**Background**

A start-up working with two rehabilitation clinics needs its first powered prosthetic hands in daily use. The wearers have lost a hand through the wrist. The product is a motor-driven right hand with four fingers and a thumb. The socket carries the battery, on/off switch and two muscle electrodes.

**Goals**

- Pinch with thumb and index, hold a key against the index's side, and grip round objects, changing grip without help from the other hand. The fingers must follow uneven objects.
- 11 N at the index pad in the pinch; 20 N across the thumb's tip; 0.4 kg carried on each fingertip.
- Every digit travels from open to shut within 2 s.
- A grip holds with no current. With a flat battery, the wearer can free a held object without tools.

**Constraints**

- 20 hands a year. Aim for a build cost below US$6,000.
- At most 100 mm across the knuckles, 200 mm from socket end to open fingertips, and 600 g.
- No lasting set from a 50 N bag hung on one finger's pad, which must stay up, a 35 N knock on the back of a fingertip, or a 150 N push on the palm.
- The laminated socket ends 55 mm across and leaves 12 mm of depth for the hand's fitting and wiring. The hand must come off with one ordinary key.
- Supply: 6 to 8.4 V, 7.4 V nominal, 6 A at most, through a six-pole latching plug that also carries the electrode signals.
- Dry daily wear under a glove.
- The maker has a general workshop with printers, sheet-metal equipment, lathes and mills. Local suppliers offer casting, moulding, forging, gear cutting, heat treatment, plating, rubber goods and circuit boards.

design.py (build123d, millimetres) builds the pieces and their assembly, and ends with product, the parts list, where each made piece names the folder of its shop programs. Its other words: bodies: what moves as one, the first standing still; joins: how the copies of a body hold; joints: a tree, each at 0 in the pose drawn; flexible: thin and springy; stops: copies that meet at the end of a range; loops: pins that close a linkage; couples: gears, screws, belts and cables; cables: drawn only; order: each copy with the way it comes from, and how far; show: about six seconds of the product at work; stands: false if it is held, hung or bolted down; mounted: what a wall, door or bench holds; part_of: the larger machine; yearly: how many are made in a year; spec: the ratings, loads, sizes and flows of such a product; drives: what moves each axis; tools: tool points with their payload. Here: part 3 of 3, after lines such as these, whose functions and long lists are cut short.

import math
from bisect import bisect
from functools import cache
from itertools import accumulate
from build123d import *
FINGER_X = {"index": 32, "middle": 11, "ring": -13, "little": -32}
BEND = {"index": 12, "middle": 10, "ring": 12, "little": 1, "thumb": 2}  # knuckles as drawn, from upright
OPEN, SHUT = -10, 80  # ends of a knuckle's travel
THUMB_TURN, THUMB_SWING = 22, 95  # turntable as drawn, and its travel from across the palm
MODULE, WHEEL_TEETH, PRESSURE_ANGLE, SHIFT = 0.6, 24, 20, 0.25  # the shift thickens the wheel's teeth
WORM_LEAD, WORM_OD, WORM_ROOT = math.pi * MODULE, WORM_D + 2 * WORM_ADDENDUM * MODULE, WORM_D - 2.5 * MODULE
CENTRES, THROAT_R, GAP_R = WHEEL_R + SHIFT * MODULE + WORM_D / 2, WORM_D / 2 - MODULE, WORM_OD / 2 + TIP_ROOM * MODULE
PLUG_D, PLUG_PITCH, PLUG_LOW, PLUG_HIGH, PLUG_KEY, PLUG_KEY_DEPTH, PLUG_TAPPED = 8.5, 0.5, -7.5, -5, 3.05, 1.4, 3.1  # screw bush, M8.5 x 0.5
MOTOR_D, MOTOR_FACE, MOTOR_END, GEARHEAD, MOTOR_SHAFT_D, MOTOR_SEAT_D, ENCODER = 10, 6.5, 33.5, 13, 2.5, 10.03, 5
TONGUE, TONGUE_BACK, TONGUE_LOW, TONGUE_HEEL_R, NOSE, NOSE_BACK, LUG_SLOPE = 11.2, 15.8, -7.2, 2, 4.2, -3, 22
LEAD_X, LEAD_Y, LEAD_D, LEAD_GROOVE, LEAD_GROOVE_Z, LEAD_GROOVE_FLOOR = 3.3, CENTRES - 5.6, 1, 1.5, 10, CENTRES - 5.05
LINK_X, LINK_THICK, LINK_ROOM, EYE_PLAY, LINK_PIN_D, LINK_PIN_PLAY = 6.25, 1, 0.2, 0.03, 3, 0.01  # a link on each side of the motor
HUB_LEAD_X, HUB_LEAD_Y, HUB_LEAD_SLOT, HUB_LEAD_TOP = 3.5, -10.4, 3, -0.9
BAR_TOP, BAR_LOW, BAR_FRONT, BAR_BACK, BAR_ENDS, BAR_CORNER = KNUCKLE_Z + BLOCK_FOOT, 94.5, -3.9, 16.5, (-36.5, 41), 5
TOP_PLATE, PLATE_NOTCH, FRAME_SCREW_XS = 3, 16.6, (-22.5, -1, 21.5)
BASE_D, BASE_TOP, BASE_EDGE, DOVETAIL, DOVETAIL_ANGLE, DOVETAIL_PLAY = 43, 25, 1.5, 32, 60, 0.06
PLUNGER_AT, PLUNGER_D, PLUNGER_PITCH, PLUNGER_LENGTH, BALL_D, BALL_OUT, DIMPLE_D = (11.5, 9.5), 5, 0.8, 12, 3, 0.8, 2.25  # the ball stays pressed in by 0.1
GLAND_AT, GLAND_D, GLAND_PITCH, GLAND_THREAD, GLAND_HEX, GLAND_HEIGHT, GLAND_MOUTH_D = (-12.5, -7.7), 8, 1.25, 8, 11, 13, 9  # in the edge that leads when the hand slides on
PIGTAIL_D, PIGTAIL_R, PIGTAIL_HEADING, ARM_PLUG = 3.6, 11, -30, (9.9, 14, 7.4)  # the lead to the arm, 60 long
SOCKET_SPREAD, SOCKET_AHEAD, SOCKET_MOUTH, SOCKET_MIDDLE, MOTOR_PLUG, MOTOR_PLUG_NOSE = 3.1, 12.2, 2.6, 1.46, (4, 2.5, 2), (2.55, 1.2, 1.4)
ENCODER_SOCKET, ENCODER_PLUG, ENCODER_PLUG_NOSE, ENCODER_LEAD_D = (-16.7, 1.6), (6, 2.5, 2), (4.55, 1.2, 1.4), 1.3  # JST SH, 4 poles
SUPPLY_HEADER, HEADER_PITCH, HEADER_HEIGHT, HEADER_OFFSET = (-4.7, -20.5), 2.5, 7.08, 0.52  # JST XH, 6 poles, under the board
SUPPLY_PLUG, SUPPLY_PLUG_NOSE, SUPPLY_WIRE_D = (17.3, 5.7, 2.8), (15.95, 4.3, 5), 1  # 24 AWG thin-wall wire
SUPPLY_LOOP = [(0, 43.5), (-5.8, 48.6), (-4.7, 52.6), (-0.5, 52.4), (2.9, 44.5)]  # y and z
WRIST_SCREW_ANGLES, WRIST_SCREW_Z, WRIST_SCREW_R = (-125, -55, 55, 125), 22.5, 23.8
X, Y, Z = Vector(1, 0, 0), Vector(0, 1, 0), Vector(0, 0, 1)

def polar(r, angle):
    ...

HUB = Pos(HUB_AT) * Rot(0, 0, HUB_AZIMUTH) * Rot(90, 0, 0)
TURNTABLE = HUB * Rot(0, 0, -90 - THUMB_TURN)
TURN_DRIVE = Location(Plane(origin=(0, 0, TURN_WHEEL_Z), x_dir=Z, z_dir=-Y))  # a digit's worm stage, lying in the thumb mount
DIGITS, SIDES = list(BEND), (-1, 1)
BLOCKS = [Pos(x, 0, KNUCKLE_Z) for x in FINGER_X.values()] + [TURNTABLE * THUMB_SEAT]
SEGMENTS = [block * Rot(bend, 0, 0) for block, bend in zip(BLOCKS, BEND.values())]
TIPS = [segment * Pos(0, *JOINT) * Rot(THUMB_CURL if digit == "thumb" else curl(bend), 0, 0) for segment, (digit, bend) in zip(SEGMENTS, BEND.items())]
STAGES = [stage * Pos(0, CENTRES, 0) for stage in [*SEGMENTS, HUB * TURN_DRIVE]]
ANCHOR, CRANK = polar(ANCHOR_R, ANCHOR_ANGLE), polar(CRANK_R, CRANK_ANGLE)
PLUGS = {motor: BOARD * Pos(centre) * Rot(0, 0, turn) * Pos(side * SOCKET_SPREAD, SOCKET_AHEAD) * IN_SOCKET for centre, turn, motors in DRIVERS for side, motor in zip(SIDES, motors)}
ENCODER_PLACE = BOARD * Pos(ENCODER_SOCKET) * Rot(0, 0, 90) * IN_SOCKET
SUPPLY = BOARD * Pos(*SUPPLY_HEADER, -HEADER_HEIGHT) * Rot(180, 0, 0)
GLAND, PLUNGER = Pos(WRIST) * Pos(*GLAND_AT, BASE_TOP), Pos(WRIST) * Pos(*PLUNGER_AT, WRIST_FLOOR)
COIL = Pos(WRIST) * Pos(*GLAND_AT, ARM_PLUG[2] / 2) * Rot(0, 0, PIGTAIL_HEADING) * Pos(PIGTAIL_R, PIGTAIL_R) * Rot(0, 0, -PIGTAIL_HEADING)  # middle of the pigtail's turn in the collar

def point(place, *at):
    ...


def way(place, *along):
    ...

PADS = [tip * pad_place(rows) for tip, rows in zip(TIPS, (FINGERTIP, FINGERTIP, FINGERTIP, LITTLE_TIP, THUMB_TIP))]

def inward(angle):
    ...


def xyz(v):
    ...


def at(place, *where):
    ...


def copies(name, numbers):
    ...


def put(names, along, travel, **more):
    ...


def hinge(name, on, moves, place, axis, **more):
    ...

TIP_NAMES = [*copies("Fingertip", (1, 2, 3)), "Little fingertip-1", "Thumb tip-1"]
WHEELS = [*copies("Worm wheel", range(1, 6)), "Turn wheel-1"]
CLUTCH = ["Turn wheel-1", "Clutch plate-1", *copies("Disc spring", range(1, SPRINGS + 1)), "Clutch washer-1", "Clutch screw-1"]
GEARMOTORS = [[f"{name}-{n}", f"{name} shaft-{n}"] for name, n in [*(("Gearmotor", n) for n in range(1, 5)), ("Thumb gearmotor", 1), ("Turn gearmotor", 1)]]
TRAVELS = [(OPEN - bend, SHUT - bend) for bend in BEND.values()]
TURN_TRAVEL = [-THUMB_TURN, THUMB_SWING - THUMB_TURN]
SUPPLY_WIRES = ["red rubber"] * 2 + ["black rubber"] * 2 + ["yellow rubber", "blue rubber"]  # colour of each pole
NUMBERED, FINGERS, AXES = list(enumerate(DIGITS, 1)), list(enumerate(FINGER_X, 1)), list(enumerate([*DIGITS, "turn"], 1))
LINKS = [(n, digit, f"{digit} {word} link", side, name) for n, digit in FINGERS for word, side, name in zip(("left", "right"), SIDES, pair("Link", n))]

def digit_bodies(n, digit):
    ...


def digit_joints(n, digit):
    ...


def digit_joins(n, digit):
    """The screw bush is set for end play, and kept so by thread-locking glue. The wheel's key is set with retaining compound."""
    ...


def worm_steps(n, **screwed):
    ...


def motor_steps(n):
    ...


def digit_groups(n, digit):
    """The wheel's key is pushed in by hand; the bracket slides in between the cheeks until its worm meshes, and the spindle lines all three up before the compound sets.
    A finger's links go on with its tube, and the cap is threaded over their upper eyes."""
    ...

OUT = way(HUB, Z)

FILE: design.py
ORDER = [
    *(group for n, digit in NUMBERED for group in digit_groups(n, digit)),
    {"group": "shaft", "steps": [{"put": ["Thumb shaft-1"]}, put("Stop screw-1", -OUT, 10)]},
    {"group": "thumb drive", "steps": [{"put": ["Thumb mount-1"]}, put("Thumb bush-1", OUT, 15), worm_steps(6)[0], put("@shaft", OUT, 20), put("Thrust washer-1", -OUT, 20),
                                       *(put(name, -OUT, 15) for name in CLUTCH),
                                       *worm_steps(6, lead=round(WORM_LEAD, 4), at=at(STAGES[5], 0, 0, 0))[1:], *motor_steps(6)]},
    {"group": "turntable", "steps": [{"put": ["Thumb hub-1"]}, put("@thumb", way(BLOCKS[4], Z), 30), put("Digit screw-5", way(BLOCKS[4], -Z), 15)]},
    {"group": "base", "steps": [{"put": ["Wrist base-1"]}, put("Cable gland-1", Z, 10)]},
    {"group": "plate", "steps": [{"put": ["Wrist plate-1"]}, put("Stop pin-1", Z, 12), {"put": ["Arm plug-1"], "path": [[0, round(GLAND.position.Y - COIL.position.Y - PIGTAIL_R, 3), 0], [0, 0, 25]]}]},
    {"put": ["Spine-1"]}, put("Knuckle bar-1", Z, 10), put("Top plate-1", Z, 10), put(copies("Frame screw", (1, 2, 3)), Z, 25),
    *(put(f"@{digit}", Z, 25) for digit in FINGER_X), put(copies("Digit screw", (1, 2, 3, 4)), -Z, 14),
    put("@base", -Z, 25), put(copies("Base screw", (1, 2, 3)), -Z, 20),
    put("@thumb drive", -Y, 40), put(copies("Mount screw", (1, 2)), Y, 15),
    put(copies("Board spacer", (1, 2, 3, 4)), Y, 8), put("Control board-1", Y, 15), put(copies("Board screw", (1, 2, 3, 4)), Y, 12),
    *(put(f"Motor plug-{n}", way(plug, Z), 4) for n, plug in enumerate(PLUGS.values(), 1) if plug is not PLUGS["thumb"]), put("Encoder plug-1", way(ENCODER_PLACE, Z), 4), put("Supply plug-1", -Y, 16),
    put("Palm shell-1", -Y, 60), put("Shell screw-1", -Y, 12), *(put(f"Wrist screw-{n}", -inward(WRIST_SCREW_ANGLES[n - 1]), 12) for n in (1, 2)),
    put("@turntable", OUT, 30), put(copies("Hub screw", (1, 2)), OUT, 20), put("Motor plug-6", way(PLUGS["thumb"], Z), 4),
    put("Back shell-1", Y, 40), put(copies("Shell screw", (2, 3)), Y, 15), *(put(f"Wrist screw-{n}", -inward(WRIST_SCREW_ANGLES[n - 1]), 12) for n in (3, 4)),
    put("@plate", -X, 55), put(["Plunger body-1", "Plunger ball-1"], -Z, 15), put("Lock screw-1", Y, 15)]


def cable(d, finish, *legs):
    """Legs are (body, place, points); at each point the cable heads from the one before to the one after."""
    run = [(body, point(place, *p)) for body, place, points in legs for p in points]
    heads = [((p - before).normalized() if p != before else Vector()) + ((after - p).normalized() if p != after else Vector())
             for (_, before), (_, p), (_, after) in zip(run[:1] + run, run, run[1:] + run[-1:])]
    return {"d": d, "finish": finish, "through": [[body, xyz(p), xyz(head.normalized())] for (body, p), head in zip(run, heads)]}


def into(plug):
    return "palm", plug, [(0, 0, MOTOR_PLUG[2] + 1.5), (0, 0, MOTOR_PLUG[2])]


def motor_lead(motor, *legs):
    # Two fine-stranded 32 AWG wires to the motor's terminals in one slippery sheath, drawn as one round lead
    return cable(LEAD_D, "black rubber", *legs, into(PLUGS[motor]))


def down_the_digit(n, digit):
    """From the motor's tags, clear of the link pin, down the groove in which tube and cap hold it, and round the right lug."""
    over = [(3, 10, 34.5), (3, 8, 34.8), (3.1, 5.9, 33.8), (LEAD_X, LEAD_Y, 31)] if digit == "thumb" else [(3.15, 10.5, 34.3), (4.5, 9.6, 34.1), (5, 8.6, 33.3), (4.7, 7.4, 32.2), (3.5, 5.4, 28.8)]
    return f"{digit} segment", SEGMENTS[n - 1], [*over, *((LEAD_X, y, z) for y, z in ((LEAD_Y, 26), (LEAD_Y, 20), (LEAD_Y, 13.5), (LEAD_Y - 0.5, 11.2), (2.2, 8.6), (-4, 4.4)))]


def finger_lead(n, digit, notch_x):
    """It slides in front of the bar: the loop under the bar gives and takes the 9 that the knuckle's travel needs."""
    x, socket_x = FINGER_X[digit] + LEAD_X, PLUGS[digit].position.X
    loop = [(x + (notch_x - x) * share, y, z) for share, y, z in ((0.05, -4.2, 89), (0.35, -0.5, 85), (0.75, 3.6, 88))]
    return motor_lead(digit, down_the_digit(n, digit), ("palm", BLOCKS[n - 1], [(LEAD_X, -4.6, -8.5), (LEAD_X, -4.55, -12), (LEAD_X, -4.55, -17.5)]),
                      ("palm", Pos(), [*loop, (notch_x, 8.5, 92.4), (notch_x, 14.5, 92.8), ((notch_x + 2 * socket_x) / 3, 19.3, 90.6)]))


def supply_wire(pole, finish):
    core, pin = GLAND * Pos(*polar(SUPPLY_WIRE_D, (15, 75, -45, 135, -105, 195)[pole]), GLAND_HEIGHT), (pole - 2.5) * HEADER_PITCH
    start, end = core.position.X, point(SUPPLY, pin, 0, 0).X
    slack = [(start + (end - start) * k / len(SUPPLY_LOOP), y, z) for k, (y, z) in enumerate(SUPPLY_LOOP, 1)]  # lets the plug come out of its header
    return cable(SUPPLY_WIRE_D, finish, ("palm", core, [(0, 0, 0), (0, 0, 1.5)]), ("palm", Pos(), slack), ("palm", SUPPLY, [(pin, 0, SUPPLY_PLUG[2] + 1.9), (pin, 0, SUPPLY_PLUG[2])]))


def pigtail():
    """Six cores in a jacket, which the gland grips; it hangs through the plate's window and lies in a little over half a turn in the collar."""
    r = PIGTAIL_R
    bend = [(r + run, 0, ARM_PLUG[2] / 2 + r + z - BASE_TOP) for angle in (180, 210, 240) for run, z in [polar(r, angle)]]
    turn = [(*polar(r, angle), 0) for angle in range(PIGTAIL_HEADING - 90, 91, 15)]
    return cable(PIGTAIL_D, "black rubber", ("palm", GLAND * Rot(0, 0, PIGTAIL_HEADING), [(0, 0, GLAND_HEIGHT), (0, 0, -GLAND_THREAD), *bend]), ("palm", COIL, turn))


def made(folder, material, finish, **more):
    return {"folder": folder, "material": material, "finish": finish, **more}


def thread(male, d, pitch, start, end):
    return {"male": male, "d": d, "pitch": pitch, "from": xyz(start), "to": xyz(end)}


# The motor gives 24000 rpm, 1.18 mN m rated and 2.6 at the drivers' limit of 0.9 A; its three-stage gearhead passes 66 %.
# The greased worm and its bushes pass 36 % running and 33 % near stall, and lock themselves.
MOTOR_RPM, MOTOR_RATED, MOTOR_PEAK, GEARHEAD_SHARE, WORM_RUNNING, WORM_STALLING = 24000, 0.00118, 0.0026, 0.66, 0.36, 0.33
RATIOS = {**dict.fromkeys(FINGER_X, 80), "thumb": 100, "turn": 80}


def gearmotor(name, axis, grams, more=""):
    ratio = RATIOS[axis]
    sold = (f"coreless DC motor with planetary gearhead {ratio}:1, d10, 7.4 V, {MOTOR_RPM // ratio} rpm, {MOTOR_RATED * ratio * GEARHEAD_SHARE:.3f} N m rated, "
            f"{MOTOR_PEAK * ratio * GEARHEAD_SHARE:.3f} N m at 0.9 A, flat on the nose, 2.5 mm shaft with 2 mm hexagon{more}")
    return {part: {"bought": sold, "material": "steel", "finish": "stainless steel", "grams": g} for part, g in ((name, grams), (f"{name} shaft", 0.22))}


def drive(n, axis):
    gain = RATIOS[axis] * GEARHEAD_SHARE * WHEEL_TEETH
    return {"joint": axis, "by": GEARMOTORS[n - 1], "rated": round(MOTOR_RATED * gain * WORM_RUNNING, 2), "peak": round(MOTOR_PEAK * gain * WORM_STALLING, 2),
            "speed": round(6 * MOTOR_RPM / RATIOS[axis] / WHEEL_TEETH)}


def pose(seconds, **angles):
    return {"move": {axis: angle - {**BEND, "turn": THUMB_TURN}[axis] for axis, angle in angles.items()}, "seconds": seconds}


PLUNGER_SOLD = "ball plunger M5 x 12, slot, steel, heavy spring, 19 to 30 N"
BLACK, WHITE = "#15171f plastic", "white plastic"

product = {
    "name": "Powered prosthetic hand, right",
    "yearly": 20,
    "part_of": "forearm prosthesis",
    "stands": False,
    "mounted": ["Wrist plate-1"],
    "pieces": {
        "Wrist plate": made("wrist_plate", "aluminium 7075-T6", "aluminium"),
        "Wrist base": made("wrist_base", "aluminium 6061-T6", "aluminium"),
        "Spine": made("spine", "aluminium 7075-T6", "aluminium"),
        "Knuckle bar": made("knuckle_bar", "aluminium 6061-T6", "white paint"),
        "Top plate": made("top_plate", "aluminium 5052-H32", "aluminium"),
        "Knuckle block": made("knuckle_block", "aluminium 7075-T6", "aluminium"),
        "Spindle": made("spindle", "stainless steel 420", "stainless steel"),
        "Worm wheel": made("worm_wheel", "alloy steel 42CrMo4", "tin"),
        "Turn wheel": made("turn_wheel", "phosphor bronze", "bronze"),
        "Worm": made("worm", "stainless steel 420", "stainless steel"),
        "Worm bracket": made("worm_bracket", "aluminium 7075-T6", "white paint", threads=[thread(False, PLUG_D, PLUG_PITCH, (0, CENTRES, TONGUE_LOW), (0, CENTRES, TONGUE_LOW + PLUG_TAPPED))]),
        "Lug bush": made("lug_bush", "phosphor bronze", "bronze"),
        "Thrust bush": made("thrust_bush", "phosphor bronze", "bronze"),
        "Screw bush": made("screw_bush", "phosphor bronze", "bronze", threads=[thread(True, PLUG_D, PLUG_PITCH, (0, 0, PLUG_LOW), (0, 0, PLUG_HIGH))]),
        "Finger tube": made("finger_tube", "PA12", WHITE),
        "Black cap": made("cap", "aluminium 7075-T6", "#15171f paint"),
        "White cap": made("cap", "aluminium 7075-T6", "white paint"),
        "Thumb cap": made("thumb_cap", "PA12", WHITE),
        "Link": made("link", "stainless spring steel 301", "blackened steel"),
        "Fingertip": made("fingertip", "aluminium A356-T6", "#15171f paint"),
        "Little fingertip": made("little_fingertip", "aluminium A356-T6", "#15171f paint"),
        "Thumb tip": made("thumb_tip", "PA12", BLACK),
        "Grip pad": made("grip_pad", "rubber NBR", "black rubber"),
        "Joint pin": made("joint_pin", "stainless steel 420", "stainless steel"),
        "Link pin": made("link_pin", "nickel silver", "nickel"),
        "Anchor pin": made("anchor_pin", "nickel silver", "nickel"),
        "Thumb mount": made("thumb_mount", "aluminium 6061-T6", "aluminium",
                            threads=[thread(False, PLUG_D, PLUG_PITCH, *(point(TURN_DRIVE, 0, CENTRES, z) for z in (TONGUE_LOW, TONGUE_LOW + PLUG_TAPPED)))]),
        "Thumb hub": made("thumb_hub", "aluminium 6061-T6", "white paint"),
        "Thumb shaft": made("thumb_shaft", "stainless steel 303", "stainless steel"),
        "Clutch plate": made("clutch_plate", "stainless steel 420", "stainless steel"),
        "Control board": made("control_board", "FR4", "green plastic"),
        "Palm shell": made("palm_shell", "PA12", BLACK),
        "Back shell": made("back_shell", "PA12", BLACK),
        **gearmotor("Gearmotor", "index", 12.87), **gearmotor("Thumb gearmotor", "thumb", 12.87), **gearmotor("Turn gearmotor", "turn", 13.87, ", 3.3 V two-channel magnetic encoder"),
        "Thumb bush": {"bought": "flanged sintered bush 8 x 12 x 8, flange 16 x 2", "material": "sintered bronze SINT-A50, oil-soaked", "finish": "bronze, brass-coloured", "grams": 4.48},
        "Cable gland": {"bought": "cable gland M8 x 1.25, thread 8 long, cable 3 to 5 mm, nylon", "material": "pa6", "finish": "black plastic", "grams": 1.4,
                        "threads": [thread(True, GLAND_D, GLAND_PITCH, (0, 0, -GLAND_THREAD), (0, 0, 0))]},
        "Plunger body": {"bought": PLUNGER_SOLD, "material": "mild steel", "finish": "blackened steel", "grams": 1.4,
                         "threads": [thread(True, PLUNGER_D, PLUNGER_PITCH, (0, 0, -PLUNGER_LENGTH), (0, 0, 0))]},
        "Plunger ball": {"bought": PLUNGER_SOLD, "material": "hardened steel", "finish": "hardened steel", "grams": 0.11},
        "Arm plug": {"bought": "Micro-Fit 3.0 plug, 6 poles, 5 A, keyed and latching, with crimp contacts", "material": "pa6", "finish": "black plastic", "grams": 1},
        "Motor plug": {"bought": "JST SHR-02V-S plug, 2 poles, 1 A, keyed, with crimp contacts", "material": "pa6", "finish": "white plastic", "grams": 0.03},
        "Encoder plug": {"bought": "JST SHR-04V-S plug, 4 poles, 1 A, keyed, with crimp contacts", "material": "pa6", "finish": "white plastic", "grams": 0.05},
        "Supply plug": {"bought": "JST XHP-6 plug, 6 poles, 3 A, keyed, with crimp contacts", "material": "pa6", "finish": "white plastic", "grams": 0.6},
        "Thrust washer": {"bought": "shim ring 8 x 14 x 0.5 to DIN 988", "material": "steel", "finish": "steel", "grams": 0.41},
        "Disc spring": {"bought": "disc spring DIN 2093 B, 12.5 x 6.2 x 0.5, 293 N", "material": "spring steel 51CrV4", "finish": "phosphated, dark grey", "grams": 0.36, "flexible": True},
        "Clutch washer": {"bought": "large washer 3.2 x 9 x 0.8 to DIN 9021", "material": "steel", "finish": "zinc steel", "grams": 0.35},
        "Joint bush": {"bought": "wrapped composite bush 3 x 4.5 x 3", "material": "mild steel strip with sintered bronze and PTFE lining", "finish": "tin-plated steel", "grams": 0.2},
        "Thumb screw": {"bought": "ISO7380 M2.5x4", "finish": "zinc steel"},
        "Board spacer": {"bought": "round spacer M2 x 3, bore 2.2, outside 4, nylon", "material": "pa6", "finish": "natural white nylon", "grams": 0.03},
        **{name: {"bought": standard} for name, standard in {
            "Lock screw": "ISO7380 M3x12", "Base screw": "ISO4762 M3x10", "Frame screw": "ISO7380 M3x16", "Digit screw": "ISO4762 M3x8", "Mount screw": "ISO10642 M3x12",
            "Motor screw": "ISO4026 M2x2.5", "Cap screw": "ISO10642 M2x4", "Stop screw": "ISO4762 M2.5x4", "Board screw": "ISO4762 M2x8", "Wrist screw": "ISO10642 M2x8",
            "Spindle washer": "ISO7089 M2.5", "Clutch screw": "ISO7380 M3x6", "Stop pin": "ISO2338 3x8"}.items()},
        **{name: {"bought": standard, "finish": "blackened steel"} for name, standard in {
            "Knuckle screw": "ISO4762 M2.5x4", "Button screw": "ISO7380 M2.5x4", "Hub screw": "ISO4762 M2.5x16", "Shell screw": "ISO4762 M2.5x8"}.items()}},
    "bodies": {
        "palm": [],
        "turntable": ["Thumb hub-1", "Thumb shaft-1", "Hub screw-1", "Hub screw-2", "Stop screw-1", "Thrust washer-1", *CLUTCH,
                      "Knuckle block-5", "Digit screw-5", "Spindle-5", "Spindle washer-5", "Thumb screw-1", "Worm wheel-5"],
        "turn worm": ["Worm-6", GEARMOTORS[5][1]],
        **{body: parts for n, digit in NUMBERED for body, parts in digit_bodies(n, digit).items()},
        **{body: [name] for _, _, body, _, name in LINKS}},
    # Every screw is set with medium thread lock, which is not listed as a join
    "joins": [*(join for n, digit in NUMBERED for join in digit_joins(n, digit)), ["Thrust bush-6", "Thumb mount-1", "press"], ["Screw bush-6", "Thumb mount-1", "glue"],
              ["Thumb bush-1", "Thumb mount-1", "press"], ["Stop pin-1", "Wrist plate-1", "press"]],
    "joints": [hinge("turn", "palm", "turntable", HUB, -Z, range=TURN_TRAVEL), hinge("turn worm", "palm", "turn worm", STAGES[5], Z),
               *(joint for n, digit in NUMBERED for joint in digit_joints(n, digit)),
               *(hinge(f"{digit} middle joint", f"{digit} segment", f"{digit} tip", TIPS[n - 1], X) for n, digit in FINGERS),
               *(hinge(body, "palm", body, BLOCKS[n - 1] * Pos(side * LINK_X, *ANCHOR), X) for n, _, body, side, _ in LINKS)],
    "stops": [*({"joint": digit, "at": end, "between": [f"Worm bracket-{n}", f"Knuckle block-{n}"]} for n, digit in NUMBERED for end in TRAVELS[n - 1]),
              *({"joint": "turn", "at": end, "between": ["Stop screw-1", "Thumb mount-1"]} for end in TURN_TRAVEL)],
    "loops": [{"between": [body, f"{digit} tip"], "at": at(TIPS[n - 1], side * LINK_X, *CRANK), "axis": xyz(X)} for n, digit, body, side, _ in LINKS],
    "couples": [{"follows": f"{axis} worm", "drive": axis, "ratio": WHEEL_TEETH, "between": [f"Worm-{n}", WHEELS[n - 1]]} for n, axis in AXES],
    "drives": [drive(n, axis) for n, axis in AXES],
    "tools": [{"on": name, "at": at(pad, 0, 0, 0), "payload_kg": 0.4} for name, pad in zip(TIP_NAMES, PADS)],
    # Rails: 7.4 V (6 to 8.4) from the socket's protected lithium pack and its on/off switch, which cuts all drives, by the pigtail and J1 through a 6.3 A fuse;
    # 3.3 V, 35 mA, from the board's regulator for the controller and the encoder. Each motor has one bridge of a DRV8833, which limits it to 0.9 A of its 1.4 at stall,
    # and a twin lead to its socket: index J2, middle J3, ring J4, little J5, turn J6, thumb J7. The digits' shunts show contact and the end of travel, and the controller
    # then cuts that motor. The turntable's encoder, on J8, counts from the stop and sets the thumb for each grip. The two electrodes come in on J1.5 and J1.6.
    # With the pack flat, the wearer pushes the thumb aside: its clutch lets go and frees what is held. It clicks back in where it was, by hand or when the drive runs to its stops.
    # A digit that is shut further than 50 degrees shows its screw bush, through which a 1.5 key winds it back that far.
    "cables": [*(finger_lead(n, digit, notch_x) for (n, digit), notch_x in zip(FINGERS, (14.5, 8, -8.5, -14))),
               motor_lead("thumb", down_the_digit(5, "thumb"), ("turntable", TURNTABLE, [(HUB_LEAD_X + 0.4, -10.3, -1.5), (HUB_LEAD_X, -11.6, -6), (HUB_LEAD_X, -15, -9)]),
                          ("palm", Pos(), [(28, -4.4, 73.5), (22.5, -3.6, 77), (21.5, -2, 82), (26.5, 2.5, 84), (29, 13, 84), (28.5, 22, 79), (27.5, 24, 70), (30.5, 23.5, 62.5), (29.5, 21, 58.6)])),
               motor_lead("turn", ("palm", STAGES[5], [(-1, 2, MOTOR_END + ENCODER), (-1, 2, MOTOR_END + ENCODER + 1)]), ("palm", Pos(), [(27, 12.5, 27), (28, 19, 28), (30, 21.5, 36), (31.5, 21, 46), (29.5, 20.6, 50.5)])),
               cable(ENCODER_LEAD_D, "grey rubber", ("palm", STAGES[5], [(0, -2, MOTOR_END + ENCODER), (0, -2, MOTOR_END + ENCODER + 0.5)]),
                     ("palm", Pos(), [(30, 13.5, 27), (31.5, 19.5, 30), (33.3, 21.8, 42), (33.5, 23, 56), (30, 21.8, 63.3)]), into(ENCODER_PLACE)),
               *(supply_wire(pole, finish) for pole, finish in enumerate(SUPPLY_WIRES)), pigtail()],
    "order": ORDER,
    "show": [pose(0.5, **dict.fromkeys(DIGITS, OPEN)),
             pose(0.8, turn=68.5),
             pose(1.1, index=31.5, thumb=54.5, middle=25, ring=25, little=15),
             pose(0.4, index=20, turn=THUMB_SWING),
             pose(0.4, index=42, middle=42, ring=42, little=42),
             pose(0.4, turn=84.5),
             pose(0.3, turn=THUMB_SWING),
             pose(0.8, thumb=10),
             pose(0.5, turn=70, index=74, middle=74, ring=74, little=77),
             pose(0.7, turn=50, thumb=35),
             pose(0.7, turn=THUMB_TURN, thumb=BEND["thumb"]),
             pose(1.1, **{digit: BEND[digit] for digit in FINGER_X})],
    "spec": {"grams": 505, "volts": 7.4,
             "loads": [{"on": TIP_NAMES[k], "newtons": newtons, "way": xyz(way(TIPS[k], Y * side)), "at": at(PADS[k], 0, 0, 0)}
                       for k, newtons, side in ((0, 11, 1), (4, 20, 1), (0, 50, 1), (1, 35, -1))]
             + [{"on": "Knuckle bar-1", "newtons": 150, "way": [0, 1, 0], "at": [0, BAR_FRONT, BAR_LOW + TOP_PLATE]}]},
}
